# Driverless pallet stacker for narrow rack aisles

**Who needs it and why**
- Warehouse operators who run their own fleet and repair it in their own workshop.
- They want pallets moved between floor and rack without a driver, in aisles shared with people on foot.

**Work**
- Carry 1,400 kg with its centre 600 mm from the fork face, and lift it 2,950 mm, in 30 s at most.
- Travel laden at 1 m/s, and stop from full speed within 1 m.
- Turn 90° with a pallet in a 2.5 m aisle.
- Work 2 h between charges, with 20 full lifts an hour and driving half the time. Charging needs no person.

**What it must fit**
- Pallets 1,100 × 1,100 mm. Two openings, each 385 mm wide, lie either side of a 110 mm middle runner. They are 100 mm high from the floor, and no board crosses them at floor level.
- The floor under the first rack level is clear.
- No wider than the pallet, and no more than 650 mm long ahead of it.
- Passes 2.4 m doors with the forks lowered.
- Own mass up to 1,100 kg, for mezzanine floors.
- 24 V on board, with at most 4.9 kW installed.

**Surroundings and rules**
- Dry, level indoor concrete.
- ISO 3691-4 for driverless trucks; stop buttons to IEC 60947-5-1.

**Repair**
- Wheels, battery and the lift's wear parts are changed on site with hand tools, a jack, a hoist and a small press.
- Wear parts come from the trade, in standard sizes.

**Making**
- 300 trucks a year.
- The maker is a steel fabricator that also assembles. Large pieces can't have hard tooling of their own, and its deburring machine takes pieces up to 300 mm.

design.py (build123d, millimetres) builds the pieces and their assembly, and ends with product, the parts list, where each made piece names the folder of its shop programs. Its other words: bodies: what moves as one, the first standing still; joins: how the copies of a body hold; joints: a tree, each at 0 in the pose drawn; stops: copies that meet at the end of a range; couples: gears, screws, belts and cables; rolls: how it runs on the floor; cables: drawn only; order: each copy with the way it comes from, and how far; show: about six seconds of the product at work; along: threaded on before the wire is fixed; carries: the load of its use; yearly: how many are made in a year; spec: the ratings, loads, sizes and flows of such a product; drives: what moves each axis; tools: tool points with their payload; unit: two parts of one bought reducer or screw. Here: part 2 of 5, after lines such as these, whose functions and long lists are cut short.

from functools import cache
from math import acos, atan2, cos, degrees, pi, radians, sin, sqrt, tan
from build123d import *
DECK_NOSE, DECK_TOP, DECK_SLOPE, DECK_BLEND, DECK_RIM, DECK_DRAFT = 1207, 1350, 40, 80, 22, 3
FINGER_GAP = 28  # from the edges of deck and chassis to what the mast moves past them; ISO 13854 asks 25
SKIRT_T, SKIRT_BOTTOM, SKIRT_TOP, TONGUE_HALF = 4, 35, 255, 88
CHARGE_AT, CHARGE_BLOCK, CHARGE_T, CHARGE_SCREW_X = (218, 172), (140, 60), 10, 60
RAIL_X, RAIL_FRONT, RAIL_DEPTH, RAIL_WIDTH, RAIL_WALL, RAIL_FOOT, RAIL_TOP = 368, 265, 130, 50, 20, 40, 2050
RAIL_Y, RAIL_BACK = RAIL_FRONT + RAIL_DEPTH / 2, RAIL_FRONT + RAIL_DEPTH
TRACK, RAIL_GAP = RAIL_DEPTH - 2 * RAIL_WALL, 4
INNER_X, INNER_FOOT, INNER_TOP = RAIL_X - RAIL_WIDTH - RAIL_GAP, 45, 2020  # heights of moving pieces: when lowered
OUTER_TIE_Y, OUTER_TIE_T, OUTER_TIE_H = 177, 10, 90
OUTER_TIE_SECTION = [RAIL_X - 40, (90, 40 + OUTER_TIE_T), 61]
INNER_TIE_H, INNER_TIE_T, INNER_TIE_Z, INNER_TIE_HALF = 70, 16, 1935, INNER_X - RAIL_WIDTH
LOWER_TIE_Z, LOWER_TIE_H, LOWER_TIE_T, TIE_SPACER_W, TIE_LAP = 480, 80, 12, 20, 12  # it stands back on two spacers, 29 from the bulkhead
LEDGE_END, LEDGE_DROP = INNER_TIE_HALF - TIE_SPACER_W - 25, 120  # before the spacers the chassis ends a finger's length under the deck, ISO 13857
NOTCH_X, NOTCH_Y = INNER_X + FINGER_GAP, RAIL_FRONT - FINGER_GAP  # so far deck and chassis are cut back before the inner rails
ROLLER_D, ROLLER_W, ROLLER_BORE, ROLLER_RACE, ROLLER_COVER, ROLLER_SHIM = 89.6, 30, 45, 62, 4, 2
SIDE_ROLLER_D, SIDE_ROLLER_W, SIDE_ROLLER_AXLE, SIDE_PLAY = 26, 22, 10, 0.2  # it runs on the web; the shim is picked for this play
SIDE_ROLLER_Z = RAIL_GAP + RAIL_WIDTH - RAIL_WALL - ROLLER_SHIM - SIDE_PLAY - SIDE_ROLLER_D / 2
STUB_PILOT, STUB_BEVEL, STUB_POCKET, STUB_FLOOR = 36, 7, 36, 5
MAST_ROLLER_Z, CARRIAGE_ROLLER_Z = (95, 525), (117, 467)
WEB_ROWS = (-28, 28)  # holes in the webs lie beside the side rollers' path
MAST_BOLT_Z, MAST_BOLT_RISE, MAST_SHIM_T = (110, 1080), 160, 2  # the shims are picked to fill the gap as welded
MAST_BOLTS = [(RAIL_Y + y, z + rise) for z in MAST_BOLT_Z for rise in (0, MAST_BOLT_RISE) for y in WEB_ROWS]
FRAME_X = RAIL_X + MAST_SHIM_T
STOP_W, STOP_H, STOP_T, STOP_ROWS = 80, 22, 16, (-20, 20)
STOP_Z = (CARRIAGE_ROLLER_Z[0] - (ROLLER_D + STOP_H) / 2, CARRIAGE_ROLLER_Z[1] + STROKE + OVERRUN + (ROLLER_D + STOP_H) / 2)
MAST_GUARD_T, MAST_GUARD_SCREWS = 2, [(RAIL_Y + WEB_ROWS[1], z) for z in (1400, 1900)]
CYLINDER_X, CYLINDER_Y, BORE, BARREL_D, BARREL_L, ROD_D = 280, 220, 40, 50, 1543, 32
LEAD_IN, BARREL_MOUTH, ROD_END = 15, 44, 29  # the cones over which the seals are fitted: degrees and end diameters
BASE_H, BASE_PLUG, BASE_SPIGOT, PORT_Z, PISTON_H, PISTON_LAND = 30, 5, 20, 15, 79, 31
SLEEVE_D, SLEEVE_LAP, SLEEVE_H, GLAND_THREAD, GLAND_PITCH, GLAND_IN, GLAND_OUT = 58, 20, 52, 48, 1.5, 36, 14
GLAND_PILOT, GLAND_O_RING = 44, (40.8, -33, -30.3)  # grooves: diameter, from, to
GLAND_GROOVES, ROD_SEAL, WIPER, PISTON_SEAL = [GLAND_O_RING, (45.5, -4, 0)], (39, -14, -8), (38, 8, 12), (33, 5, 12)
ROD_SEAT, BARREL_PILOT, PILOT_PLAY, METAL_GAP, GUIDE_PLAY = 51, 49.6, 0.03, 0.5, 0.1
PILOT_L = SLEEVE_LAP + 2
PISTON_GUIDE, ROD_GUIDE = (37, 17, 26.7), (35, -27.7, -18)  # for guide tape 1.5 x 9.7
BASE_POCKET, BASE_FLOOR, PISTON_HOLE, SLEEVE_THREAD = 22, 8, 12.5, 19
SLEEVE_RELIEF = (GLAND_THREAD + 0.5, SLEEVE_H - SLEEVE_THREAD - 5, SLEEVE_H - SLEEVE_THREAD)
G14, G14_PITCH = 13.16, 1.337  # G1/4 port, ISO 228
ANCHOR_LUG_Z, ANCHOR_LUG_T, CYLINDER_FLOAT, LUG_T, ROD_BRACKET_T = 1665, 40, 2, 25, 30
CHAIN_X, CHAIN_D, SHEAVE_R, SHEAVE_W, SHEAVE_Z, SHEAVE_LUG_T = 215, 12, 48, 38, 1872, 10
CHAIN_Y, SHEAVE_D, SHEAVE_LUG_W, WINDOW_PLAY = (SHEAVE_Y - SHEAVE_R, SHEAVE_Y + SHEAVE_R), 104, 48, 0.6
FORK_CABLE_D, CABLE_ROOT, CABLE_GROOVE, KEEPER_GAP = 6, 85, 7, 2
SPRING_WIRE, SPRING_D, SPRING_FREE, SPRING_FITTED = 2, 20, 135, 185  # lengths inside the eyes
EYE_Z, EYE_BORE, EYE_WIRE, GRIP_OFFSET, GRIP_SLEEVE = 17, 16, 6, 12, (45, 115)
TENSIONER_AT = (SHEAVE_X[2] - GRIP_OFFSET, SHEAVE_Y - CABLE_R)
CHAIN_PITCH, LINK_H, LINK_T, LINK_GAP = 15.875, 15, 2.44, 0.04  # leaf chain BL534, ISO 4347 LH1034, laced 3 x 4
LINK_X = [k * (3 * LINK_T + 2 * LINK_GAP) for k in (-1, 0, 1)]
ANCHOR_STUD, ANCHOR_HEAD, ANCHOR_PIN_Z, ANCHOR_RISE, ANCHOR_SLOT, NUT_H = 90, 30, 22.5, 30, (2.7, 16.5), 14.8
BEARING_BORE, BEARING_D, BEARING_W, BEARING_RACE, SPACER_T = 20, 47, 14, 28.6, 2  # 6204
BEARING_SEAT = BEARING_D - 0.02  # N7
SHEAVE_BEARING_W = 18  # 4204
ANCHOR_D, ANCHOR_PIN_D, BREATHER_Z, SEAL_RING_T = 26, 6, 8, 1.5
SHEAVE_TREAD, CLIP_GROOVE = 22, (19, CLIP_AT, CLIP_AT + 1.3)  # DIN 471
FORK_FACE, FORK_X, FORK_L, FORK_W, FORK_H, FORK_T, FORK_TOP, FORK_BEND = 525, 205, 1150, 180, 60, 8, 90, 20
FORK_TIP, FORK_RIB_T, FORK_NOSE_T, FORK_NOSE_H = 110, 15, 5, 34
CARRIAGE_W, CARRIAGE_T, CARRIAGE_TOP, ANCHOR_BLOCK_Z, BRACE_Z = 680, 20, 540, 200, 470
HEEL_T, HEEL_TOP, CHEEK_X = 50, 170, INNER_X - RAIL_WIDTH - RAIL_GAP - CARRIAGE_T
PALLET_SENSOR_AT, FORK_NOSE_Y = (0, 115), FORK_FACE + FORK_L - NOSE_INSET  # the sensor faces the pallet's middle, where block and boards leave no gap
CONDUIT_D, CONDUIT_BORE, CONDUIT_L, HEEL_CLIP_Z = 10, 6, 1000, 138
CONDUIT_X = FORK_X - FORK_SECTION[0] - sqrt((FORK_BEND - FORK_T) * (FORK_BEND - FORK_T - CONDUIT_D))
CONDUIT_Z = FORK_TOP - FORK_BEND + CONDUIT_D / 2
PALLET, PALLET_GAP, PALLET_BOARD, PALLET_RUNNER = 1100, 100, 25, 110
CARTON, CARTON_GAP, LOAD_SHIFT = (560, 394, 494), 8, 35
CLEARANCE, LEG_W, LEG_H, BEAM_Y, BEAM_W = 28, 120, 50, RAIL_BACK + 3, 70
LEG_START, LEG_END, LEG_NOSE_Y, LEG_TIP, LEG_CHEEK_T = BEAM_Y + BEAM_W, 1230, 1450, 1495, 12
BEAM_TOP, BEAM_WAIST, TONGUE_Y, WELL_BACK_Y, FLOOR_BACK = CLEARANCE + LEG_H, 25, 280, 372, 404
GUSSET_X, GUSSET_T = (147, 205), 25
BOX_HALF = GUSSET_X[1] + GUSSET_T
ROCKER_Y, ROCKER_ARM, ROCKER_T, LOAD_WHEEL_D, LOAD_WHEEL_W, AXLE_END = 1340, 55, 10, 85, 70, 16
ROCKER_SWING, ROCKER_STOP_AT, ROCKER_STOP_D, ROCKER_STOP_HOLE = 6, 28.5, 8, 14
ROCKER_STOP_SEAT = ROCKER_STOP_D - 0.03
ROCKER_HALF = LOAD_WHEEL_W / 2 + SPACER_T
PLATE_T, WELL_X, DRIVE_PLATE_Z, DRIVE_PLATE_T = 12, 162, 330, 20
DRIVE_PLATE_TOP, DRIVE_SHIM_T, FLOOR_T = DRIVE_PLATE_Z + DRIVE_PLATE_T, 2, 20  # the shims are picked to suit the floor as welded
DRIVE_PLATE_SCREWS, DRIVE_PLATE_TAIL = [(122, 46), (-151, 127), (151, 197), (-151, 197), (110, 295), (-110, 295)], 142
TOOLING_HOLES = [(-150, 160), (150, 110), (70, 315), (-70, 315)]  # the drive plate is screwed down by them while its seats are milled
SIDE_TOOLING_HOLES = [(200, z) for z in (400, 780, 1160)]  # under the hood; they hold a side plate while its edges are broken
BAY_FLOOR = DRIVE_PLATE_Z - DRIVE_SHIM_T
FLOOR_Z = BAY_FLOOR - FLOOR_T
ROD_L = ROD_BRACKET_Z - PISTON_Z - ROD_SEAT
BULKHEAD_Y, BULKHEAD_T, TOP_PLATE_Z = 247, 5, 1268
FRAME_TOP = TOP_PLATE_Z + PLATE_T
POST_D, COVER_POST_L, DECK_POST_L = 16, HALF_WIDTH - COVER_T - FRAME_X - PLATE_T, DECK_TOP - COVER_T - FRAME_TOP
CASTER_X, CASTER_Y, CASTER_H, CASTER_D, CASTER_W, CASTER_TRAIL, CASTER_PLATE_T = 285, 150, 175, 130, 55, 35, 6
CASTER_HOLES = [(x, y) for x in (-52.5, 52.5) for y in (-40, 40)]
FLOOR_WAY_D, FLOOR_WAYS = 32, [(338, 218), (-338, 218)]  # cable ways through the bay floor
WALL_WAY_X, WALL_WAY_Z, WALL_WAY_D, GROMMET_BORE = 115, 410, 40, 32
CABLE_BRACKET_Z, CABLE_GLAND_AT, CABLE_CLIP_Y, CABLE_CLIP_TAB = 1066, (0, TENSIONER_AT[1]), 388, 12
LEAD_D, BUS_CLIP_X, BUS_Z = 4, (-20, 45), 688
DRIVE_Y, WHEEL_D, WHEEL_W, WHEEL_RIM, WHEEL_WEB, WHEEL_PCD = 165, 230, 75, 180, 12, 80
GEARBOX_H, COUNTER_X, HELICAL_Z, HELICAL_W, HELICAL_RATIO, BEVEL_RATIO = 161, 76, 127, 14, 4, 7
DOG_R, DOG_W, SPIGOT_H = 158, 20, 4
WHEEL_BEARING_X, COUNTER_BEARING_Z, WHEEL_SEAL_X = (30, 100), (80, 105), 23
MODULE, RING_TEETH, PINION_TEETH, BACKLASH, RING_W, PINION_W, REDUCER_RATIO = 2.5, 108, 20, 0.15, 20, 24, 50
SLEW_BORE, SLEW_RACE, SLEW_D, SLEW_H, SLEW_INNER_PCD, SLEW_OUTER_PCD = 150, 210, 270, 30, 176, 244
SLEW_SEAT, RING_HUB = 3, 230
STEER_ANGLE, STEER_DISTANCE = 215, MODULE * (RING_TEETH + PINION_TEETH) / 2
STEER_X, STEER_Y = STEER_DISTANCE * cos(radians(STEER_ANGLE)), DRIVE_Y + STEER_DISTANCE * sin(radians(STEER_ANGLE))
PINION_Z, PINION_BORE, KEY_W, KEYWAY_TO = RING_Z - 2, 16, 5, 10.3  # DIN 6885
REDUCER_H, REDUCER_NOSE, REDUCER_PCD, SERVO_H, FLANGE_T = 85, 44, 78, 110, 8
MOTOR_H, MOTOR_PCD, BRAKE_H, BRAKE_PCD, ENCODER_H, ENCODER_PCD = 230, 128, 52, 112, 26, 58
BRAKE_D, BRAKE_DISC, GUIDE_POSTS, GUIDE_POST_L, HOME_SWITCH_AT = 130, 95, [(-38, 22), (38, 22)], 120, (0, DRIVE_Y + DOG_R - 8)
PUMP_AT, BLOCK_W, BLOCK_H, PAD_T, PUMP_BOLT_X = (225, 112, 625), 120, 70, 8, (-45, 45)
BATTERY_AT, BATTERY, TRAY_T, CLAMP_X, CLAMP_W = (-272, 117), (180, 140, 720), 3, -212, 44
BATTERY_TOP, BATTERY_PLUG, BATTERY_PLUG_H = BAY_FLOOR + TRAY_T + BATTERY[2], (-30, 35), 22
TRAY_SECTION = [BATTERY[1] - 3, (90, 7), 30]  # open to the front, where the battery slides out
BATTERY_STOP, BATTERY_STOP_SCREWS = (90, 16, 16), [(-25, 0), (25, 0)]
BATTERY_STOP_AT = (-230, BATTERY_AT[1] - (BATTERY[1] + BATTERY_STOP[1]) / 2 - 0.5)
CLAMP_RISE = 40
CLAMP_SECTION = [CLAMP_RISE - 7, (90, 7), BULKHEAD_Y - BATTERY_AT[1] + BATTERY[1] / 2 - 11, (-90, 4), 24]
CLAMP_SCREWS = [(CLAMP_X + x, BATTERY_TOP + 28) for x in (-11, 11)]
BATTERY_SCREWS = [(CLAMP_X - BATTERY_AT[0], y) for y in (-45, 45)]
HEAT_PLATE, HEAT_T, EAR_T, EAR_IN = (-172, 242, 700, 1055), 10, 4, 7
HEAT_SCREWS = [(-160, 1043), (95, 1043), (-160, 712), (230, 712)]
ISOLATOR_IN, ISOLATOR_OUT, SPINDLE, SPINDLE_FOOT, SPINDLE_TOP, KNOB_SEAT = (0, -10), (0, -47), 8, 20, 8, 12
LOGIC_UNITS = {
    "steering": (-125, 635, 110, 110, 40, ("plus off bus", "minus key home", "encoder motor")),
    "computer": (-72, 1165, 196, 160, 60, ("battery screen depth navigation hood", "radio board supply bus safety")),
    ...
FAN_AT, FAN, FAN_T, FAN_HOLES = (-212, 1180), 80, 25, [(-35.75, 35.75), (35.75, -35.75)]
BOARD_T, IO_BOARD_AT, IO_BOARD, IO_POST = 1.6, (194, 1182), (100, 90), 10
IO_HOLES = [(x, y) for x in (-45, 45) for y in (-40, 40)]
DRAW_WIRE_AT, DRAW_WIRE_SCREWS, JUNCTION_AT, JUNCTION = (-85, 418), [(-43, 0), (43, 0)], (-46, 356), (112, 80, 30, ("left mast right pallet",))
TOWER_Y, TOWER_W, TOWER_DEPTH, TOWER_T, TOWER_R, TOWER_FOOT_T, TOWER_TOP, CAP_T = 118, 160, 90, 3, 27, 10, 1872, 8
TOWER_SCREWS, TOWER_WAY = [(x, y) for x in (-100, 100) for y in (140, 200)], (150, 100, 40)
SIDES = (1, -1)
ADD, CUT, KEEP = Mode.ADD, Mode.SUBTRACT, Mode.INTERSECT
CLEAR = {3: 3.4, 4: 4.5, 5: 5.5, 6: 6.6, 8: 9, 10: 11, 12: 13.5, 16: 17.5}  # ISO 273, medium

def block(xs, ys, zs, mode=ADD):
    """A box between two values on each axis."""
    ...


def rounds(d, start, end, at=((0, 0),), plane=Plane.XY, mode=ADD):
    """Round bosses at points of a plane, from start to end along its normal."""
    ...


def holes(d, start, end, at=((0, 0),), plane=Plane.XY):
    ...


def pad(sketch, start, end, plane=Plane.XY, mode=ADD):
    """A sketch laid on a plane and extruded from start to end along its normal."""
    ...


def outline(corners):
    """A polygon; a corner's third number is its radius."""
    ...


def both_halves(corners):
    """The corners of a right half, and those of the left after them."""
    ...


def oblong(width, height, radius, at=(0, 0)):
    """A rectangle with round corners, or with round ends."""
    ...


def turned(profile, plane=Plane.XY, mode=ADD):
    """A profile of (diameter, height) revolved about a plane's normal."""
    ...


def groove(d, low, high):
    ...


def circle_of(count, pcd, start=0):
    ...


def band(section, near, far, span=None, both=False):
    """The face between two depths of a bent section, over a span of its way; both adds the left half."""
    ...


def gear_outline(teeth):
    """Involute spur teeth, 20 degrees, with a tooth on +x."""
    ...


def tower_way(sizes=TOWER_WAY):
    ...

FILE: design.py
def make_isolator_knob():
    """It sits on the switch's square spindle, clear of the deck, and comes off before the hood."""
    with BuildPart() as knob:
        turned([(0, -SPINDLE_FOOT), (22, -SPINDLE_FOOT), (22, 1.5), (70, 1.5), (64, 20, 5), (0, 20)])
        pad(outline(both_halves([(30, 18), (24, 48, 8)])), -8, 8, Plane.YZ)
        pad(oblong(SPINDLE + 0.1, SPINDLE + 0.1, 0.5), -SPINDLE_FOOT, -SPINDLE_TOP, mode=CUT)
        holes(CLEAR[4], -SPINDLE_TOP, KNOB_SEAT)
        holes(8, KNOB_SEAT, 48)
    return knob.part


def make_panel_nut():
    with BuildPart() as nut:
        with BuildSketch():
            RegularPolygon(15.5, 8)
        extrude(amount=6)
        holes(22, 0, 6)
    return nut.part


# ---------------------------------------------------------------- the load
def make_pallet():
    """Three runners along the forks; the origin lies under the cross boards."""
    lines = [k * (PALLET - PALLET_RUNNER) / 2 for k in (-1, 0, 1)]
    half, whole = PALLET_RUNNER / 2, (-PALLET / 2, PALLET / 2)
    with BuildPart() as pallet:
        for a in lines:
            block((a - half, a + half), whole, (-PALLET_GAP, 18 - PALLET_GAP))
            block(whole, (a - half, a + half), (0, PALLET_BOARD))
            for b in lines:
                block((a - half, a + half), (b - half, b + half), (18 - PALLET_GAP, 0))
        for a in (k * (PALLET - PALLET_RUNNER) / 6 for k in range(-3, 4)):
            block((a - half, a + half), whole, (PALLET_BOARD, 2 * PALLET_BOARD))
    return pallet.part


def make_carton():
    with BuildPart() as carton:
        Box(*CARTON, align=(Align.CENTER, Align.MIN, Align.MIN))
        fillet(carton.edges(), 6)
        block((6 - CARTON[0] / 2, CARTON[0] / 2 - 6), (6, CARTON[1] - 6), (6, CARTON[2] - 6), CUT)
    return carton.part


# ---------------------------------------------------------------- chassis weldment
def make_side_plate():
    with BuildPart() as plate:
        pad(outline([(RAIL_FRONT - 25, CLEARANCE), (LEG_START + 15, CLEARANCE), (LEG_START + 15, 90, 20), (RAIL_BACK, 300, 100), (RAIL_BACK, FRAME_TOP, 20),
                     (150, FRAME_TOP), (150, 440, 60), (105, BAY_FLOOR + 20, 30), (105, CASTER_H - 4), (RAIL_FRONT - 25, CASTER_H - 4, 12)]), 0, PLATE_T)
        for z in (480, 880):
            pad(oblong(90, 200, 30, (RAIL_Y - 25, z + 30)), 0, PLATE_T, mode=CUT)
        holes(CLEAR[16], 0, PLATE_T, MAST_BOLTS)
        holes(44, 0, PLATE_T, [(CHARGE_AT[0], 260)])
        holes(CLEAR[6], 0, PLATE_T, SIDE_TOOLING_HOLES)
    return plate.part


def make_bay_floor():
    """Open to the front over the well, where the drive plate closes it."""
    back, well = BULKHEAD_Y + BULKHEAD_T, WELL_X + PLATE_T
    with BuildPart() as floor:
        pad(outline(both_halves([(well, 20), (300, 30), (FRAME_X, 45), (FRAME_X, back), (well, back, 10), (well, WELL_BACK_Y, 10), (BOX_HALF, WELL_BACK_Y),
                                 (BOX_HALF, FLOOR_BACK)])), 0, FLOOR_T)
        holes(SLEW_D + 6, 0, FLOOR_T, [(0, DRIVE_Y)])
        pad(outline([(5 - WELL_X, 0), (70, 0), (70, 100), (5 - WELL_X, 100, 24)]), 0, FLOOR_T, mode=CUT)
        pad(oblong(24, 60, 12, (0, HOME_SWITCH_AT[1] - 18)), 0, FLOOR_T, mode=CUT)
        holes(BASE_SPIGOT + 0.5, 0, FLOOR_T, [(s * CYLINDER_X, CYLINDER_Y) for s in SIDES])
        holes(FLOOR_WAY_D, 0, FLOOR_T, FLOOR_WAYS)
        holes(12, 0, FLOOR_T, DRIVE_PLATE_SCREWS)
        holes(6, 0, FLOOR_T, BATTERY_STOP_SCREWS, Plane((*BATTERY_STOP_AT, 0)))
    return floor.part


def drive_plate_blank():
    side = WELL_X + PLATE_T - 2
    with BuildPart() as plate:
        pad(outline(both_halves([(side, 20, 16), (side, 208, 16), (DRIVE_PLATE_TAIL, 238, 16), (DRIVE_PLATE_TAIL, 335, 40)])), 0, DRIVE_PLATE_T)
        holes(SLEW_RACE - 6, 0, DRIVE_PLATE_T, [(0, DRIVE_Y)])
        holes(REDUCER_NOSE - 4, 0, DRIVE_PLATE_T, [(STEER_X, STEER_Y)])
    return plate.part


def make_drive_plate():
    """Carries slewing bearing and steering gear. It is never welded: it is screwed onto the bay floor, on shims."""
    blank = drive_plate_blank()
    with BuildPart() as plate:
        add(blank)
        holes(SLEW_D, 0, SLEW_SEAT, [(0, DRIVE_Y)])
        holes(REDUCER_NOSE, 0, DRIVE_PLATE_T, [(STEER_X, STEER_Y)])
        holes(CLEAR[12], 0, DRIVE_PLATE_T, circle_of(6, SLEW_OUTER_PCD, STEER_ANGLE + 30), Plane((0, DRIVE_Y, 0)))
        holes(6, 0, DRIVE_PLATE_T, circle_of(4, REDUCER_PCD, 45), Plane((STEER_X, STEER_Y, 0)))
        holes(CLEAR[12], 0, DRIVE_PLATE_T, DRIVE_PLATE_SCREWS)
        holes(12, 0, DRIVE_PLATE_T, [HOME_SWITCH_AT])
        holes(CLEAR[6], 0, DRIVE_PLATE_T, TOOLING_HOLES)
    return plate.part


def make_mast_seat():
    """The outer rail stands on it while it is shimmed and bolted."""
    with BuildPart() as seat:
        block((RAIL_X - RAIL_WIDTH, FRAME_X), (RAIL_FRONT + 5, BEAM_Y), (0, RAIL_FOOT - CLEARANCE))
    return seat.part


def make_well_plate():
    with BuildPart() as plate:
        pad(outline([(20, SKIRT_BOTTOM), (TONGUE_Y, SKIRT_BOTTOM), (TONGUE_Y, BEAM_TOP), (WELL_BACK_Y, BEAM_TOP), (WELL_BACK_Y, FLOOR_Z), (20, FLOOR_Z)]), 0, PLATE_T)
    return plate.part


def make_well_back():
    with BuildPart() as plate:
        block((-BOX_HALF, BOX_HALF), (BEAM_TOP, FLOOR_Z), (0, PLATE_T))
    return plate.part


def make_leg_gusset():
    """Its toe sweeps out thin, and the weld there is ground to a run-out."""
    front, toe = WELL_BACK_Y + PLATE_T, LEG_START - 6
    with BuildPart() as gusset:
        pad(outline([(front, BEAM_TOP), (toe, BEAM_TOP), (toe, BEAM_TOP + 3), (FLOOR_BACK, BEAM_TOP + 24, 60), (FLOOR_BACK, FLOOR_Z), (front, FLOOR_Z)]), 0, GUSSET_T)
    return gusset.part


def make_steering_stop():
    with BuildPart() as stop:
        pad(oblong(30, 28, 2), 0, PLATE_T)
    return stop.part


def make_caster_plate():
    with BuildPart() as plate:
        block((WELL_X + PLATE_T - CASTER_X, FRAME_X - CASTER_X), (-58, 58), (0, PLATE_T))
        holes(10, 0, PLATE_T, CASTER_HOLES)
    return plate.part


def make_cross_beam():
    """A tongue runs forward under each well plate. The waist between the legs leaves room for the fork sensors' leads."""
    front, waist, leg = WELL_BACK_Y - 8, LEG_START - BEAM_WAIST, FORK_X - LEG_W / 2
    with BuildPart() as beam:
        pad(outline(both_halves([(WELL_X - 12, front, 20), (WELL_X - 12, TONGUE_Y, 10), (WELL_X + 28, TONGUE_Y, 10), (INNER_TIE_HALF - 12, BEAM_Y, 20),
                                 (FRAME_X, BEAM_Y), (FRAME_X, LEG_START), (leg, LEG_START), (leg, waist, BEAM_WAIST - 1)])), 0, LEG_H)
        holes(5, LEG_H - 10, LEG_H, DRAW_WIRE_SCREWS, Plane((*DRAW_WIRE_AT, 0)))
    return beam.part


def make_leg():
    with BuildPart() as leg:
        block((-LEG_W / 2, LEG_W / 2), (0, LEG_END - LEG_START), (-LEG_H / 2, LEG_H / 2))
    return leg.part


def make_leg_cheek():
    low = CLEARANCE - LOAD_WHEEL_D / 2
    back, front, top = LEG_END - ROCKER_Y, LEG_NOSE_Y - ROCKER_Y, low + LEG_H
    with BuildPart() as cheek:
        pad(outline([(back, low), (-50, low, 30), (-18, -22, 30), (18, -22, 30), (50, low, 30), (front, low), (front, top), (back, top)]), 0, LEG_CHEEK_T)
        holes(BEARING_BORE, 0, LEG_CHEEK_T)
        holes(ROCKER_STOP_SEAT, 0, LEG_CHEEK_T, [(ROCKER_STOP_AT, 0)])
        holes(6, -top, 0, [(0, LEG_CHEEK_T / 2)], Plane.XZ)
    return cheek.part


def make_leg_nose():
    with BuildPart() as nose:
        pad(outline(both_halves([(LEG_W / 2, 0), (LEG_W / 2, 14, 20), (32, LEG_TIP - LEG_NOSE_Y, 20)])), 0, LEG_H)
    return nose.part


def ear_holes(width, height):
    return [(u * (width / 2 - EAR_IN), v * (height / 2 - EAR_IN)) for u, v in ((-1, 1), (1, -1), (1, 1), (-1, -1))[:4 if width > 115 else 2]]


def unit_holes(units):
    return [(x + u, z + v) for x, z, width, height, *_ in units.values() for u, v in ear_holes(width, height)]


def make_bulkhead():
    with BuildPart() as wall:
        block((-FRAME_X, FRAME_X), (BAY_FLOOR, TOP_PLATE_Z), (0, BULKHEAD_T))
        pad(outline(both_halves([(DRIVE_PLATE_TAIL + 5, BAY_FLOOR), (DRIVE_PLATE_TAIL + 5, DRIVE_PLATE_TOP + 5, 5)])), 0, BULKHEAD_T, mode=CUT)
        for near, far in ((s * LEDGE_END, s * NOTCH_X) for s in SIDES):
            pad(outline([(near, TOP_PLATE_Z), (near, DECK_TOP - LEDGE_DROP, 10), (far, DECK_TOP - LEDGE_DROP, 10), (far, TOP_PLATE_Z)]), 0, BULKHEAD_T, mode=CUT)
        for k in range(-2, 3):
            pad(oblong(56, 7, 7, (FAN_AT[0], FAN_AT[1] + 13 * k)), 0, BULKHEAD_T, mode=CUT)
            pad(oblong(160, 8, 8, (0, 460 + 16 * k)), 0, BULKHEAD_T, mode=CUT)
        holes(WALL_WAY_D, 0, BULKHEAD_T, [(WALL_WAY_X, WALL_WAY_Z)])
        holes(5, 0, BULKHEAD_T, HEAT_SCREWS + CLAMP_SCREWS + unit_holes(LOGIC_UNITS))
        holes(4, 0, BULKHEAD_T, FAN_HOLES, Plane((*FAN_AT, 0)))
        holes(4, 0, BULKHEAD_T, [(x, BUS_Z - CABLE_CLIP_TAB) for x in BUS_CLIP_X])
        holes(3, 0, BULKHEAD_T, IO_HOLES, Plane((*IO_BOARD_AT, 0)))
    return wall.part


def make_top_plate():
    back, near, far = BULKHEAD_Y + BULKHEAD_T, CYLINDER_X - 28, CYLINDER_X + 28
    with BuildPart() as plate:
        pad(outline(both_halves([(130, TOWER_Y - 4), (170, 150), (FRAME_X, 150), (FRAME_X, back), (NOTCH_X, back),
                                 (NOTCH_X, NOTCH_Y, 8), (far, NOTCH_Y), (far, CYLINDER_Y - 28, 27),
                                 (near, CYLINDER_Y - 28, 27), (near, CYLINDER_Y + 3), (LEDGE_END, BULKHEAD_Y), (LEDGE_END, back)])), 0, PLATE_T)
        pad(tower_way(), 0, PLATE_T, mode=CUT)
        holes(CLEAR[8], 0, PLATE_T, TOWER_SCREWS)
        holes(16, 0, PLATE_T, [CABLE_GLAND_AT])
        holes(6, 0, PLATE_T, [TENSIONER_AT])
    return plate.part


def make_cable_bracket():
    """The drive unit's leads hang from it on the steering axis, and twist 90 degrees over 380 mm."""
    with BuildPart() as bracket:
        pad(outline(both_halves([(30, -30, 20), (30, BULKHEAD_Y - DRIVE_Y)])), 0, BULKHEAD_T)
        holes(WALL_WAY_D, 0, BULKHEAD_T)
    return bracket.part


def make_pump_bracket():
    with BuildPart() as bracket:
        block((-BLOCK_W / 2, FRAME_X - PUMP_AT[0]), (-BLOCK_H / 2, BLOCK_H / 2), (0, PLATE_T))
        holes(8, 0, PLATE_T, [(x, 0) for x in PUMP_BOLT_X])
    return bracket.part


def make_post(length):
    with BuildPart() as post:
        rounds(POST_D, 0, length)
        holes(6, length - 14, length)
    return post.part


def make_battery_tray():
    with BuildPart() as tray:
        pad(band(TRAY_SECTION, 0, TRAY_T), -BATTERY[0] / 2, BATTERY[0] / 2)
    return tray.part


def make_battery_stop():
    with BuildPart() as stop:
        Box(*BATTERY_STOP, align=(Align.CENTER, Align.CENTER, Align.MIN))
        holes(CLEAR[6], 0, BATTERY_STOP[2], BATTERY_STOP_SCREWS)
    return stop.part


def make_battery_clamp():
    with BuildPart() as clamp:
        pad(band(CLAMP_SECTION, 0, TRAY_T), -CLAMP_W / 2, CLAMP_W / 2)
        holes(CLEAR[5], -TRAY_T, 0, [(BATTERY_TOP + CLAMP_RISE - z, x - CLAMP_X) for x, z in CLAMP_SCREWS], Plane.XZ)
        holes(CLEAR[8], 10, CLAMP_RISE, [(BULKHEAD_Y - BATTERY_AT[1] - y, 0) for _, y in BATTERY_SCREWS], Plane.YZ)
    return clamp.part


# ---------------------------------------------------------------- load wheels and casters
def make_rocker_plate():
    with BuildPart() as plate:
        pad(oblong(2 * ROCKER_ARM + 42, 42, 21), 0, ROCKER_T)
        holes(BEARING_BORE, 0, ROCKER_T)
        holes(ROCKER_STOP_HOLE, 0, ROCKER_T, [(ROCKER_STOP_AT, 0)])
        holes(AXLE_END, 0, ROCKER_T, [(s * ROCKER_ARM, 0) for s in SIDES])
    return plate.part


def make_rocker_pin():
    with BuildPart() as pin:
        rounds(BEARING_BORE - 0.06, -LEG_W / 2, LEG_W / 2)
        chamfer(pin.edges().filter_by(GeomType.CIRCLE), 1)
    return pin.part


def make_rocker_stop():
    """The thread in its outer end takes a puller, so that the rocker comes out for new wheels."""
    with BuildPart() as pin:
        rounds(ROCKER_STOP_D, -20, 0)
        chamfer(pin.edges().filter_by(GeomType.CIRCLE), 0.5)
        holes(5, -8, 0)
    return pin.part


def make_load_axle():
    with BuildPart() as axle:
        rounds(AXLE_END + 0.04, -ROCKER_HALF - ROCKER_T, ROCKER_HALF + ROCKER_T)
        chamfer(axle.edges().filter_by(GeomType.CIRCLE), 1)
        rounds(BEARING_BORE - 0.01, -ROCKER_HALF, ROCKER_HALF)  # g6: the inner rings stand still, and slide on
        chamfer(axle.edges().filter_by(GeomType.CIRCLE).group_by(SortBy.RADIUS)[-1], 0.5)
    return axle.part


def make_ring(outside, bore, width, edge=0):
    with BuildPart() as ring:
        rounds(outside, 0, width)
        if edge:
            chamfer(ring.edges().filter_by(GeomType.CIRCLE), edge)
        holes(bore, 0, width)
    return ring.part


def make_load_wheel():
    half = LOAD_WHEEL_W / 2
    with BuildPart() as wheel:
        turned([(41, -half), (LOAD_WHEEL_D, -half, 4), (LOAD_WHEEL_D, half, 4), (41, half)])
        for s in SIDES:
            holes(BEARING_SEAT, s * (half - BEARING_W), s * half)
    return wheel.part


def make_caster_top():
    with BuildPart() as top:
        pad(oblong(135, 108, 10), -CASTER_PLATE_T, 0)
        turned([(0, -CASTER_PLATE_T), (84, -CASTER_PLATE_T), (84, -14), (24, -14), (24, -26.4), (40, -26.4), (40, -32), (0, -32)])
        holes(CLEAR[10], -CASTER_PLATE_T, 0, CASTER_HOLES)
    return top.part


def make_caster_fork():
    axle, inside = (CASTER_TRAIL, CASTER_D / 2 - CASTER_H), CASTER_W / 2 + 0.5
    with BuildPart() as fork:
        rounds(84, -26.2, -14.05)
        for s in SIDES:
            pad(outline([(-30, -24), (26, -24), (axle[0] + 22, axle[1] - 18, 16), (axle[0] - 16, axle[1] - 18, 16), (-46, -50, 10)]),
                s * inside, s * (inside + 7), Plane.YZ)
        rounds(26, -inside, inside, [(-30, -48)], Plane.YZ)  # the spring element
        rounds(20, -inside - 12, inside + 12, [axle], Plane.YZ)
        holes(24.1, -27, -14)
    return fork.part


def make_caster_wheel():
    half = CASTER_W / 2
    rim = [(20.1, half), (44, half), (50, half - 8), (92, half - 8), (98, half), (CASTER_D, half, 6)]
    with BuildPart() as wheel:
        turned([*rim, *[(d, -z, *r) for d, z, *r in reversed(rim)]])
    return wheel.part


# ---------------------------------------------------------------- drive unit; the gearbox's origin is the wheel's centre
def make_gearbox_housing():
    counter, floor = [(COUNTER_X, 0)], HELICAL_Z - 8
    with BuildPart() as housing:
        rounds(200, floor, GEARBOX_H)
        rounds(136, floor, GEARBOX_H - 10, counter)
        rounds(68, 50, floor, counter)
        turned([(0, WHEEL_SEAL_X), (90, WHEEL_SEAL_X), (90, 43), (160, 43, 6), (160, 104, 10), (96, 112), (92, 124, 4), (0, 124)], Plane.YZ)
        block((-DOG_W / 2, DOG_W / 2), (90, DOG_R), (GEARBOX_H - 32, GEARBOX_H))
        rounds(SLEW_BORE - 0.1, GEARBOX_H, GEARBOX_H + SPIGOT_H)
        holes(125, HELICAL_Z - 2, HELICAL_Z + HELICAL_W + 2, counter)
        holes(34, HELICAL_Z - 2, GEARBOX_H + SPIGOT_H)
        holes(BEARING_D, 60, HELICAL_Z, counter)
        holes(146, 50, 98, plane=Plane.YZ)
        holes(72, WHEEL_SEAL_X, WHEEL_BEARING_X[1] + 18.5, plane=Plane.YZ)
        holes(8, GEARBOX_H - 16, GEARBOX_H, circle_of(8, SLEW_INNER_PCD, 22.5))
        holes(6, GEARBOX_H - 12, GEARBOX_H + SPIGOT_H, circle_of(4, MOTOR_PCD, 45))
    return housing.part


def make_wheel_shaft():
    """With its flange and crown wheel."""
    web, crown = WHEEL_WEB / 2, WHEEL_BEARING_X[0] + 18.1
    with BuildPart() as shaft:
        turned([(0, -web), (44.9, -web), (44.9, web), (106, web), (106, 22), (34.96, 22), (34.96, crown), (46, crown), (46, 52), (140, 52), (140, 65.5),
                (100, 68.5), (96, 62), (46, 62), (46, WHEEL_BEARING_X[1] - 0.1), (34.96, WHEEL_BEARING_X[1] - 0.1), (34.96, 117), (0, 117)])
        holes(12, web, 22, circle_of(5, WHEEL_PCD))
    return shaft.part


def make_countershaft():
    """Bevel pinion below, helical wheel above."""
    wheel, under = 2 * COUNTER_X * HELICAL_RATIO / (HELICAL_RATIO + 1) - 0.4, COUNTER_BEARING_Z[1] + BEARING_W + 0.1
    with BuildPart() as shaft:
        turned([(0, 50), (14, 50), (19.96, 70), (19.96, under), (28, under), (28, HELICAL_Z), (wheel, HELICAL_Z), (wheel, HELICAL_Z + HELICAL_W),
                (28, HELICAL_Z + HELICAL_W), (28, HELICAL_Z + HELICAL_W + 1.8), (0, HELICAL_Z + HELICAL_W + 1.8)])
    return shaft.part


def make_drive_wheel():
    half, web = WHEEL_W / 2, WHEEL_WEB / 2
    rim = [(45, web), (WHEEL_RIM - 24, web, 6), (WHEEL_RIM - 16, half), (WHEEL_D, half, 8)]
    with BuildPart() as wheel:
        turned([*rim, *[(d, -z, *r) for d, z, *r in reversed(rim)]])
        holes(CLEAR[12], -web, web, circle_of(5, WHEEL_PCD))
    return wheel.part


def ring_gear_blank(outside):
    """The hub's rim centres it on the slewing bearing's inner ring."""
    seat = RING_W + SLEW_SEAT
    rim = seat + SLEW_SEAT
    with BuildPart() as blank:
        turned([(SLEW_BORE, 0), (outside, 0), (outside, RING_W), (RING_HUB, RING_W), (RING_HUB, rim), (SLEW_RACE + 1, rim), (SLEW_RACE, rim - 0.5),
                (SLEW_RACE, seat), (SLEW_BORE, seat)])
    return blank.part


def make_ring_gear():
    blank = ring_gear_blank(MODULE * (RING_TEETH + 4))
    with BuildPart() as gear:
        add(blank)
        pad(gear_outline(RING_TEETH), -1, RING_W + 3 * SLEW_SEAT, mode=KEEP)
        holes(CLEAR[8], 0, RING_W + SLEW_SEAT, circle_of(8, SLEW_INNER_PCD, 22.5 - STEER_ANGLE))
    return gear.part

def make_steering_pinion():
    with BuildPart() as pinion:
        pad(gear_outline(PINION_TEETH), 0, PINION_W)
        holes(PINION_BORE, 0, PINION_W)
        block((0, KEYWAY_TO), (-KEY_W / 2, KEY_W / 2), (0, PINION_W), CUT)
    return pinion.part


def make_pinion_key():
    with BuildPart() as key:
        block((KEYWAY_TO - 0.3 - KEY_W, KEYWAY_TO - 0.3), (-KEY_W / 2, KEY_W / 2), (2, PINION_W - 2))
    return key.part


def make_slewing_inner_ring():
    with BuildPart() as ring:
        turned([(SLEW_BORE, 0), (SLEW_RACE - 1.1, 0), (SLEW_RACE - 0.1, 0.5), (SLEW_RACE - 0.1, 11), (SLEW_RACE + 11.9, 17), (SLEW_RACE - 0.1, 23), (SLEW_RACE - 0.1, SLEW_H),
                (SLEW_BORE, SLEW_H)])
        holes(CLEAR[8], 0, SLEW_H, circle_of(8, SLEW_INNER_PCD, 22.5))
    return ring.part


def make_slewing_outer_ring():
    with BuildPart() as ring:
        turned([(SLEW_RACE, 4), (SLEW_D - 0.1, 4), (SLEW_D - 0.1, SLEW_H + 3), (SLEW_D - 2.1, SLEW_H + 4), (SLEW_RACE, SLEW_H + 4),
                (SLEW_RACE, 23), (SLEW_RACE + 12, 17), (SLEW_RACE, 11)])
        holes(12, 4, SLEW_H + 4, circle_of(6, SLEW_OUTER_PCD, STEER_ANGLE + 30))
    return ring.part


def make_traction_stator():
    with BuildPart() as stator:
        rounds(146, 0, FLANGE_T)
        turned([(0, FLANGE_T), (140, FLANGE_T), (140, MOTOR_H, 6), (0, MOTOR_H)])
        holes(18, FLANGE_T, MOTOR_H, circle_of(4, MOTOR_PCD, 45))
        holes(CLEAR[6], 0, FLANGE_T, circle_of(4, MOTOR_PCD, 45))
        pad(oblong(44, 36, 5, (0, -77)), MOTOR_H - 60, MOTOR_H - 6)  # terminal box
        holes(76, 30, MOTOR_H - 30)
        holes(17.06, 0, MOTOR_H)
        holes(6, MOTOR_H - 16, MOTOR_H, circle_of(3, BRAKE_PCD, 90))
    return stator.part


def make_traction_rotor():
    end, top = HELICAL_Z - GEARBOX_H - SPIGOT_H, MOTOR_H + BRAKE_H + 14
    with BuildPart() as rotor:
        turned([(0, end), (17, end), (17, 30.2), (75, 30.2), (75, MOTOR_H - 30.2), (17, MOTOR_H - 30.2), (17, top), (0, top)])
    return rotor.part


def make_brake():
    with BuildPart() as brake:
        turned([(22, 0), (BRAKE_D, 0), (BRAKE_D, BRAKE_H, 3), (22, BRAKE_H), (22, 12.3), (BRAKE_DISC + 2, 12.3), (BRAKE_DISC + 2, 4), (22, 4)])
        holes(CLEAR[6], 0, BRAKE_H, circle_of(3, BRAKE_PCD, 90))
        holes(3, BRAKE_H - 10, BRAKE_H, circle_of(2, ENCODER_PCD))
        holes(6, BRAKE_H - 12, BRAKE_H, GUIDE_POSTS)
    return brake.part


def make_guide_post():
    with BuildPart() as post:
        pad(hexagon(10), 0, GUIDE_POST_L)
        rounds(6, -10, 0)
        holes(6, GUIDE_POST_L - 14, GUIDE_POST_L)
    return post.part


def make_lead_guide():
    """Turns with the drive unit and gathers its leads on the steering axis, so that they sweep no room above it."""
    x, y = GUIDE_POSTS[1]
    with BuildPart() as guide:
        pad(outline(both_halves([(22, -30, 20), (x + 10, y - 4, 10), (x + 10, y + 10, 10)])), 0, BULKHEAD_T)
        holes(WALL_WAY_D, 0, BULKHEAD_T)
        holes(CLEAR[6], 0, BULKHEAD_T, GUIDE_POSTS)
    return guide.part


def make_motor_encoder():
    with BuildPart() as encoder:
        rounds(48, 0, ENCODER_H)
        pad(oblong(ENCODER_PCD + 10, 14, 7), 0, EAR_T)
        holes(17.4, 0, 16)
        holes(CLEAR[3], 0, EAR_T, circle_of(2, ENCODER_PCD))
    return encoder.part


def make_reducer_housing():
    nose = PINION_Z + PINION_W + 4 - DRIVE_PLATE_TOP
    with BuildPart() as housing:
        turned([(20.06, nose), (REDUCER_NOSE - 2, nose), (REDUCER_NOSE - 0.04, nose + 1), (REDUCER_NOSE - 0.04, 0), (92, 0), (92, FLANGE_T), (62, FLANGE_T),
                (62, REDUCER_H), (14, REDUCER_H), (14, 60.2), (50, 60.2), (50, 12), (20.06, 12)])
        holes(CLEAR[6], 0, FLANGE_T, circle_of(4, REDUCER_PCD, 45))
    return housing.part


def make_reducer_output():
    """Planet carrier and keyed shaft; the origin is the shaft's end."""
    face = DRIVE_PLATE_TOP - PINION_Z
    with BuildPart() as shaft:
        turned([(0, 0.5), (PINION_BORE - 0.02, 0.5), (PINION_BORE - 0.02, PINION_W), (20, PINION_W), (20, face + 12.1), (48, face + 12.1), (48, face + 60),
                (13, face + 60), (13, face + 36), (0, face + 36)])
        block((KEYWAY_TO - 0.3 - KEY_W, KEYWAY_TO), (-KEY_W / 2, KEY_W / 2), (2, PINION_W - 2), CUT)
        holes(5, 0, 16)
    return shaft.part


def make_servo_stator():
    with BuildPart() as stator:
        pad(oblong(60, 60, 9), 0, SERVO_H - 24)
        turned([(0, SERVO_H - 24), (56, SERVO_H - 24), (56, SERVO_H, 4), (0, SERVO_H)])  # encoder cap
        holes(31, 14, 70)
        holes(8.06, 0, 84)
    return stator.part


def make_servo_rotor():
    with BuildPart() as rotor:
        turned([(0, -45), (8, -45), (8, 14.2), (30, 14.2), (30, 69.8), (8, 69.8), (8, 82), (0, 82)])
    return rotor.part


def make_barrel_sensor(d, length, nose):
    """A threaded barrel with its lock nut; it looks along -z, so far past the nut."""
    with BuildPart() as sensor:
        with BuildSketch():
            RegularPolygon(0.75 * d, 6)
        extrude(amount=4)
        rounds(d, -nose, length - nose)
    return sensor.part


# ---------------------------------------------------------------- outer mast
def mast_channel(foot, top):
    """The web's back lies at y = 0, the flanges point to +y."""
    block((-RAIL_DEPTH / 2, RAIL_DEPTH / 2), (0, RAIL_WIDTH), (foot, top))
    block((-TRACK / 2, TRACK / 2), (RAIL_WALL, RAIL_WIDTH), (foot, top), CUT)


def make_outer_rail():
    with BuildPart() as rail:
        mast_channel(RAIL_FOOT, RAIL_TOP)
        holes(16, -RAIL_WALL, 0, [(y - RAIL_Y, z) for y, z in MAST_BOLTS], Plane.XZ)
        holes(6, -RAIL_WALL, 0, [(x, z) for _, z in MAST_GUARD_SCREWS for x in WEB_ROWS], Plane.XZ)
    return rail.part


def make_mast_shim():
    """Slotted, so that it slides in from behind over the loose bolts."""
    with BuildPart() as shim:
        pad(oblong(RAIL_DEPTH - 10, MAST_BOLT_RISE + 50, 5, (0, MAST_BOLT_RISE / 2)), 0, MAST_SHIM_T)
        for z in (0, MAST_BOLT_RISE):
            pad(oblong(RAIL_DEPTH + CLEAR[16], CLEAR[16], CLEAR[16], (WEB_ROWS[1] - RAIL_DEPTH / 2, z)), 0, MAST_SHIM_T, mode=CUT)
    return shim.part


def make_outer_tie():
    with BuildPart() as tie:
        pad(band(OUTER_TIE_SECTION, 0, OUTER_TIE_T, both=True), 0, OUTER_TIE_H)
    return tie.part


def make_anchor_lug():
    """Welded to the outer rail. It holds the chain's dead end, and steadies the cylinder, which floats in its eye."""
    chain, back, out = CHAIN_X - CYLINDER_X, RAIL_FRONT - CYLINDER_Y, RAIL_X - CYLINDER_X
    root, chain_y, clear = out - RAIL_WIDTH + 2, CHAIN_Y[0] - CYLINDER_Y, back - FINGER_GAP
    with BuildPart() as lug:
        pad(outline([(out, back), (root, back), (root - 4, back - 10), (0, clear), (-38, clear), (chain + 8, chain_y + 20, 16),
                     (chain - 20, chain_y + 20, 16), (chain - 20, -20, 16), (-25, -58, 50), (35, -58, 50), (out, 15, 30)]), 0, ANCHOR_LUG_T)
        holes(BARREL_D + 2 * CYLINDER_FLOAT, 0, ANCHOR_LUG_T)
        block((-18, 18), (0, back), (0, ANCHOR_LUG_T), CUT)
        holes(CLEAR[16], 0, ANCHOR_LUG_T, [(chain, chain_y)])
    return lug.part


def make_mast_guard():
    with BuildPart() as guard:
        pad(outline([(RAIL_Y + 4, DECK_TOP, 5), (RAIL_BACK + 24, DECK_TOP, 12), (RAIL_BACK + 24, RAIL_TOP, 12), (RAIL_Y + 4, RAIL_TOP, 5)]), 0, MAST_GUARD_T)
        holes(CLEAR[6], 0, MAST_GUARD_T, MAST_GUARD_SCREWS)
    return guard.part


def make_roller_stub():
    """Welded from behind in its bevel, and dressed flush there. The pocket takes the side roller's holder."""
    back, tip, pilot, journal = 1 - RAIL_WALL, ROLLER_SHIM + ROLLER_W - ROLLER_COVER - 1.5, STUB_PILOT - 0.2, ROLLER_BORE + 0.02
    with BuildPart() as stub:
        turned([(0, back), (pilot - 2 * STUB_BEVEL, back), (pilot, back + STUB_BEVEL), (pilot, 0), (journal, 0), (journal, tip - 1), (ROLLER_BORE - 1, tip), (0, tip)])
        holes(STUB_POCKET, STUB_FLOOR, tip)
    return stub.part


def make_roller_hub():
    """A combined bearing's inner ring, with the cover that carries its side roller."""
    ring, half = make_race(ROLLER_BORE, ROLLER_RACE, ROLLER_W), SIDE_ROLLER_W / 2 + 0.05
    with BuildPart() as hub:
        add(ring)
        rounds(ROLLER_BORE, ROLLER_W - ROLLER_COVER, ROLLER_W)
        rounds(STUB_POCKET - 0.4, STUB_FLOOR - 0.5, ROLLER_W)
        holes(SIDE_ROLLER_D + 1, -half, half, [(0, SIDE_ROLLER_Z)], Plane.YZ)
        rounds(SIDE_ROLLER_AXLE - 0.06, -half, half, [(0, SIDE_ROLLER_Z)], Plane.YZ)
    return hub.part


def make_race(bore, race, width):
    with BuildPart() as ring:
        turned([(bore, 0), (race, 0), (race, width / 2 - 2), (race + 4, width / 2), (race, width / 2 + 2), (race, width), (bore, width)])
    return ring.part


def make_outer_race(race, outside, width, edge):
    with BuildPart() as ring:
        turned([(race + 0.06, 0), (outside, 0, edge), (outside, width, edge), (race + 0.06, width), (race + 0.06, width / 2 + 2), (race + 4.06, width / 2),
                (race + 0.06, width / 2 - 2)])
    return ring.part


# ---------------------------------------------------------------- lift cylinder
def make_cylinder_base():
    with BuildPart() as base:
        turned([(0, -18), (BASE_SPIGOT - 2, -18), (BASE_SPIGOT, -17), (BASE_SPIGOT, 0), (BARREL_D, 0), (BARREL_D, BASE_H - 3), (BARREL_D - 6, BASE_H),
                (BORE - 0.3, BASE_H), (BORE - 0.3, BASE_H + BASE_PLUG), (0, BASE_H + BASE_PLUG)])
        holes(BASE_POCKET, BASE_FLOOR, BASE_H + BASE_PLUG)
        holes(8, -18, -7)
        holes(G14, 0, BARREL_D / 2, [(0, PORT_Z)], Plane.YZ)
    return base.part


def lead_in(wide, narrow):
    return (wide - narrow) / 2 / tan(radians(LEAD_IN))


def make_cylinder_barrel():
    lap = BARREL_L - PILOT_L
    with BuildPart() as tube:
        turned([(BORE, 0), (BARREL_D, 0), (BARREL_D, lap), (BARREL_PILOT, lap), (BARREL_PILOT, BARREL_L), (BARREL_MOUTH, BARREL_L),
                (BORE, BARREL_L - lead_in(BARREL_MOUTH, BORE))])
    return tube.part


def make_cylinder_sleeve():
    seat, socket = SLEEVE_RELIEF[1], BARREL_PILOT + PILOT_PLAY
    with BuildPart() as sleeve:
        turned([(socket, 0.5 - SLEEVE_LAP), (socket + 1, -SLEEVE_LAP), (SLEEVE_D, -SLEEVE_LAP), (SLEEVE_D, SLEEVE_H), (GLAND_THREAD, SLEEVE_H), (GLAND_THREAD, seat),
                (GLAND_PILOT + 2, seat), (GLAND_PILOT, seat - 2), (GLAND_PILOT, 0), (socket, 0)])
        holes(*SLEEVE_RELIEF)
        holes(5, 0, SLEEVE_D / 2, [(0, BREATHER_Z)], Plane.YZ)
    return sleeve.part


def make_gland():
    bore, pilot = ROD_D + METAL_GAP, GLAND_PILOT - PILOT_PLAY
    with BuildPart() as gland:
        turned([(bore, -GLAND_IN), (pilot - 1, -GLAND_IN), (pilot, 0.5 - GLAND_IN), (pilot, -20), (GLAND_THREAD, -18),
                (GLAND_THREAD, 0), (SLEEVE_D, 0), (SLEEVE_D, GLAND_OUT - 2), (SLEEVE_D - 4, GLAND_OUT), (bore, GLAND_OUT)])
        for sizes in GLAND_GROOVES:
            groove(*sizes)
        for sizes in (ROD_GUIDE, ROD_SEAL, WIPER):
            holes(*sizes)
        for s in SIDES:
            holes(5, s * (SLEEVE_D / 2 - 5), s * SLEEVE_D / 2, [(0, 5)], Plane.YZ)  # for a hook spanner
    return gland.part


def make_piston():
    """Its neck is bored to take the rod, and meets the gland while seal and guide ring are still below the sleeve's weld."""
    land, neck, socket = BORE - METAL_GAP, BORE - 1.5, ROD_D + PILOT_PLAY
    with BuildPart() as piston:
        turned([(0, 0), (neck, 0), (land, 1), (land, PISTON_LAND), (neck, PISTON_LAND + 2), (neck, PISTON_H - 0.5), (neck - 1, PISTON_H),
                (socket + 1, PISTON_H), (socket, PISTON_H - 0.5), (socket, ROD_SEAT), (0, ROD_SEAT)])
        for sizes in (PISTON_SEAL, PISTON_GUIDE):
            groove(*sizes)
        holes(PISTON_HOLE, 0, PISTON_H)
    return piston.part


def make_cylinder_rod():
    with BuildPart() as rod:
        turned([(0, 0), (ROD_D, 0), (ROD_D, ROD_L - lead_in(ROD_D, ROD_END)), (ROD_END, ROD_L), (0, ROD_L)])
        holes(12, 0, 24)
        holes(12, ROD_L - 24, ROD_L)
    return rod.part


def make_breather():
    """Lets the air above the piston out and in."""
    with BuildPart() as breather:
        pad(hexagon(8), 0, 5)
        rounds(5, -5, 0)
        holes(2.5, -5, 5)
    return breather.part


def make_burst_valve():
    with BuildPart() as valve:
        with BuildSketch():
            RegularPolygon(11, 6)
        extrude(amount=18)
        rounds(G14, -11, 30)
        holes(7, -11, 30)
    return valve.part


# ---------------------------------------------------------------- inner mast
def make_inner_rail():
    with BuildPart() as rail:
        mast_channel(INNER_FOOT, INNER_TOP)
        holes(STUB_PILOT, -RAIL_WALL, 0, [(0, z) for z in MAST_ROLLER_Z], Plane.XZ)
        holes(8, -RAIL_WALL, 0, [(x, z) for x in STOP_ROWS for z in STOP_Z], Plane.XZ)
    return rail.part


def make_inner_tie():
    """Thinner than the flanges between which it stands, so that its welds stay out of the tracks."""
    with BuildPart() as tie:
        Box(2 * INNER_TIE_HALF, INNER_TIE_T, INNER_TIE_H)
    return tie.part


def make_lower_tie():
    with BuildPart() as tie:
        Box(2 * (INNER_TIE_HALF - TIE_SPACER_W + TIE_LAP), LOWER_TIE_T, LOWER_TIE_H)
    return tie.part


def make_tie_spacer():
    with BuildPart() as spacer:
        Box(TIE_SPACER_W, INNER_TIE_T, LOWER_TIE_H + 20)
    return spacer.part


def make_rod_bracket():
    with BuildPart() as bracket:
        pad(outline(both_halves([(22, -22, 12), (INNER_X - CYLINDER_X - 2, RAIL_FRONT - CYLINDER_Y)])), 0, ROD_BRACKET_T)
        holes(CLEAR[12], 0, ROD_BRACKET_T)
    return bracket.part


def make_carriage_stop():
    with BuildPart() as stop:
        pad(oblong(STOP_W, STOP_H, 3), 0, STOP_T)
        holes(CLEAR[8], 0, STOP_T, [(y, 0) for y in STOP_ROWS])
    return stop.part


def make_sheave_lug():
    """Threaded onto the tie, on whose top it bears, and welded up both its faces. Its 7.6 kN give 24 MPa in the two straps."""
    half, seat, height = SHEAVE_LUG_W / 2, INNER_TIE_Z + INNER_TIE_H - SHEAVE_Z, INNER_TIE_H + WINDOW_PLAY
    window = [s * (INNER_TIE_T + WINDOW_PLAY) / 2 for s in SIDES], (seat - height, seat)
    with BuildPart() as lug:
        pad(outline(both_halves([(half, -half, half - 1), (half, INNER_TOP - SHEAVE_Z, 12)])), 0, SHEAVE_LUG_T)
        block(*window, (0, SHEAVE_LUG_T), CUT)
        holes(4, 0, SHEAVE_LUG_T, [(u, v) for u in window[0] for v in window[1]])
        holes(BEARING_BORE, 0, SHEAVE_LUG_T)
    return lug.part


def sheave_blank():
    half, seat = SHEAVE_W / 2, SHEAVE_W / 2 - SHEAVE_BEARING_W
    rim = [(41, seat), (BEARING_SEAT, seat), (BEARING_SEAT, half - 0.5), (BEARING_D + 1, half), (SHEAVE_D - 2, half), (SHEAVE_D, half - 1)]
    with BuildPart() as blank:
        turned([*rim, *[(d, -z) for d, z in reversed(rim)]])
    return blank.part


def make_sheave():
    blank, tread, half = sheave_blank(), 2 * SHEAVE_R - CHAIN_D, SHEAVE_TREAD / 2
    with BuildPart() as sheave:
        add(blank)
        turned([(tread, -half), (SHEAVE_D + 2, -half), (SHEAVE_D + 2, half), (tread, half)], mode=CUT)
    return sheave.part


def make_cable_sheave():
    blank, depth = sheave_blank(), SHEAVE_D - CABLE_ROOT
    with BuildPart() as sheave:
        add(blank)
        revolve(Plane.XZ * oblong(depth, CABLE_GROOVE, CABLE_GROOVE, (SHEAVE_D / 2, 0)), Axis.Z, mode=CUT)
    return sheave.part


def make_cable_keeper():
    """Hangs under the tie and closes the top of the cable sheave's groove."""
    with BuildPart() as keeper:
        pad(outline(both_halves([(48, 38), (48, 44, 4), (28, INNER_TIE_Z - SHEAVE_Z, 20)])), 0, SHEAVE_LUG_T)
        holes(SHEAVE_D + 2 * KEEPER_GAP, 0, SHEAVE_LUG_T)
    return keeper.part


def wire_eye(bore, wire, plane, height):
    """A ring of round wire in an upright plane."""
    with Locations(Pos(0, 0, height) * plane.location):
        Torus((bore + wire) / 2, wire / 2)


def make_eye_bolt():
    with BuildPart() as bolt:
        turned([(0, -10), (6, -10), (6, 0), (17, 0), (17, 4), (12, 7), (0, 7)])
        wire_eye(EYE_BORE, EYE_WIRE, Plane.XZ, EYE_Z)
    return bolt.part


def make_cable_spring():
    """The origin lies inside its lower eye."""
    bore = SPRING_D - 2 * SPRING_WIRE
    with BuildPart() as spring:
        rounds(SPRING_D, bore - 4, SPRING_FITTED - bore + 4)
        holes(bore, 0, SPRING_FITTED)
        for height in (bore / 2, SPRING_FITTED - bore / 2):
            wire_eye(bore, SPRING_WIRE, Plane.YZ, height)
    return spring.part


def make_cable_grip():
    """A mesh sleeve that tightens on the sheath as it is pulled. The origin lies inside its eye."""
    low, high = GRIP_SLEEVE
    with BuildPart() as grip:
        wire_eye(12, 3, Plane.XZ, 6)
        pad(outline([(-1.5, 13.5), (1.5, 13.5), (GRIP_OFFSET - 3.2, low + 6), (GRIP_OFFSET - 6, low + 6)]), -1, 1, Plane.XZ)
        rounds(FORK_CABLE_D + 3, low, high, [(GRIP_OFFSET, 0)])
        holes(FORK_CABLE_D, low, high, [(GRIP_OFFSET, 0)])
    return grip.part


def make_sheave_pin():
    with BuildPart() as pin:
        rounds(BEARING_BORE - 0.02, 0, CLIP_GROOVE[2] + 4)
        chamfer(pin.edges().sort_by(Axis.Z)[-1], 1)
        rounds(26, -4, 0)
        groove(*CLIP_GROOVE)
    return pin.part


def anchor_blank():
    with BuildPart() as blank:
        turned([(0, -ANCHOR_STUD), (13, -ANCHOR_STUD), (16, 1.5 - ANCHOR_STUD), (16, 0), (ANCHOR_D, 0), (ANCHOR_D, ANCHOR_HEAD - 1),
                (ANCHOR_D - 2, ANCHOR_HEAD), (0, ANCHOR_HEAD)])
    return blank.part


def make_chain_anchor():
    """A comb for the three plates of the chain's end link, which puts the pin in sixfold shear."""
    width, depth = ANCHOR_SLOT
    with BuildPart() as anchor:
        add(anchor_blank())
        for x in LINK_X:
            block((x - width / 2, x + width / 2), (-14, 14), (ANCHOR_HEAD - depth, ANCHOR_HEAD), CUT)
        holes(ANCHOR_PIN_D, -14, 14, [(0, ANCHOR_PIN_Z)], Plane.YZ)
    return anchor.part


def make_chain_end():
    """The chain's last two links; the origin is the middle of the anchor pin."""
    reach = LINK_X[2] + LINK_T / 2 + 1
    with BuildPart() as links:
        for x in LINK_X:
            pad(oblong(LINK_H, CHAIN_PITCH + LINK_H, LINK_H, (0, CHAIN_PITCH / 2)), x - LINK_T / 2, x + LINK_T / 2, Plane.YZ)
        for x in (LINK_X[0] / 2, LINK_X[2] / 2):
            pad(oblong(LINK_H, CHAIN_PITCH + LINK_H, LINK_H, (0, 1.5 * CHAIN_PITCH)), x - LINK_T, x + LINK_T, Plane.YZ)
        rounds(ANCHOR_PIN_D, -reach, reach, [(0, CHAIN_PITCH), (0, 2 * CHAIN_PITCH)], Plane.YZ)
        holes(ANCHOR_PIN_D, -reach, reach, plane=Plane.YZ)
    return links.part


# ---------------------------------------------------------------- carriage and forks
def make_heel_bar():
    """Arched over the legs. Each fork brings 4.1 kN m into the two posts behind its webs."""
    low, under, notch = FORK_TOP - FORK_H, FORK_TOP - FORK_T, FORK_W / 2 - FORK_T - FORK_RIB_T
    with BuildPart() as bar:
        pad(outline(both_halves([(FORK_X - notch, low), (FORK_X - notch, under, 8), (FORK_X + notch, under, 8), (FORK_X + notch, low), (CARRIAGE_W / 2, low, 15),
                                 (CARRIAGE_W / 2, HEEL_TOP)])), 0, HEEL_T)
        holes(18, 0, HEEL_T, [PALLET_SENSOR_AT])
        holes(CONDUIT_BORE, 0, HEEL_T, [(s * CONDUIT_X, CONDUIT_Z) for s in SIDES])
        holes(4, HEEL_T - 8, HEEL_T, [(s * (CONDUIT_X - CABLE_CLIP_TAB), HEEL_CLIP_Z) for s in SIDES])
    return bar.part


def make_carriage_plate():
    with BuildPart() as plate:
        pad(outline(both_halves([(150, 310, 40), (150, HEEL_TOP), (CARRIAGE_W / 2, HEEL_TOP), (CARRIAGE_W / 2, CARRIAGE_TOP, 30)])), 0, CARRIAGE_T)
        holes(5, 0, CARRIAGE_T, ear_holes(*JUNCTION[:2]), Plane((*JUNCTION_AT, 0)))
    return plate.part


def make_carriage_cheek():
    front, back, (low, high) = RAIL_Y - 29, FORK_FACE - CARRIAGE_T, CARRIAGE_ROLLER_Z
    with BuildPart() as cheek:
        pad(outline([(front, low - 30, 30), (FORK_FACE - HEEL_T, low - 30), (FORK_FACE - HEEL_T, HEEL_TOP), (back, HEEL_TOP), (back, high + 45),
                     (front, high + 38, 30)]), 0, CARRIAGE_T)
        holes(STUB_PILOT, 0, CARRIAGE_T, [(RAIL_Y, z) for z in CARRIAGE_ROLLER_Z])
    return cheek.part


def make_carriage_brace():
    with BuildPart() as brace:
        block((-CHEEK_X, CHEEK_X), (BEAM_Y + 10, FORK_FACE - CARRIAGE_T), (0, PLATE_T))
        holes(4, 0, PLATE_T, [DRAW_WIRE_AT])
    return brace.part


def make_anchor_block():
    with BuildPart() as anchor:
        pad(outline([(-22, -20, 14), (CHEEK_X - CHAIN_X, -20), (CHEEK_X - CHAIN_X, 40), (-22, 24, 14)]), 0, LUG_T)
        holes(CLEAR[16], 0, LUG_T)
    return anchor.part
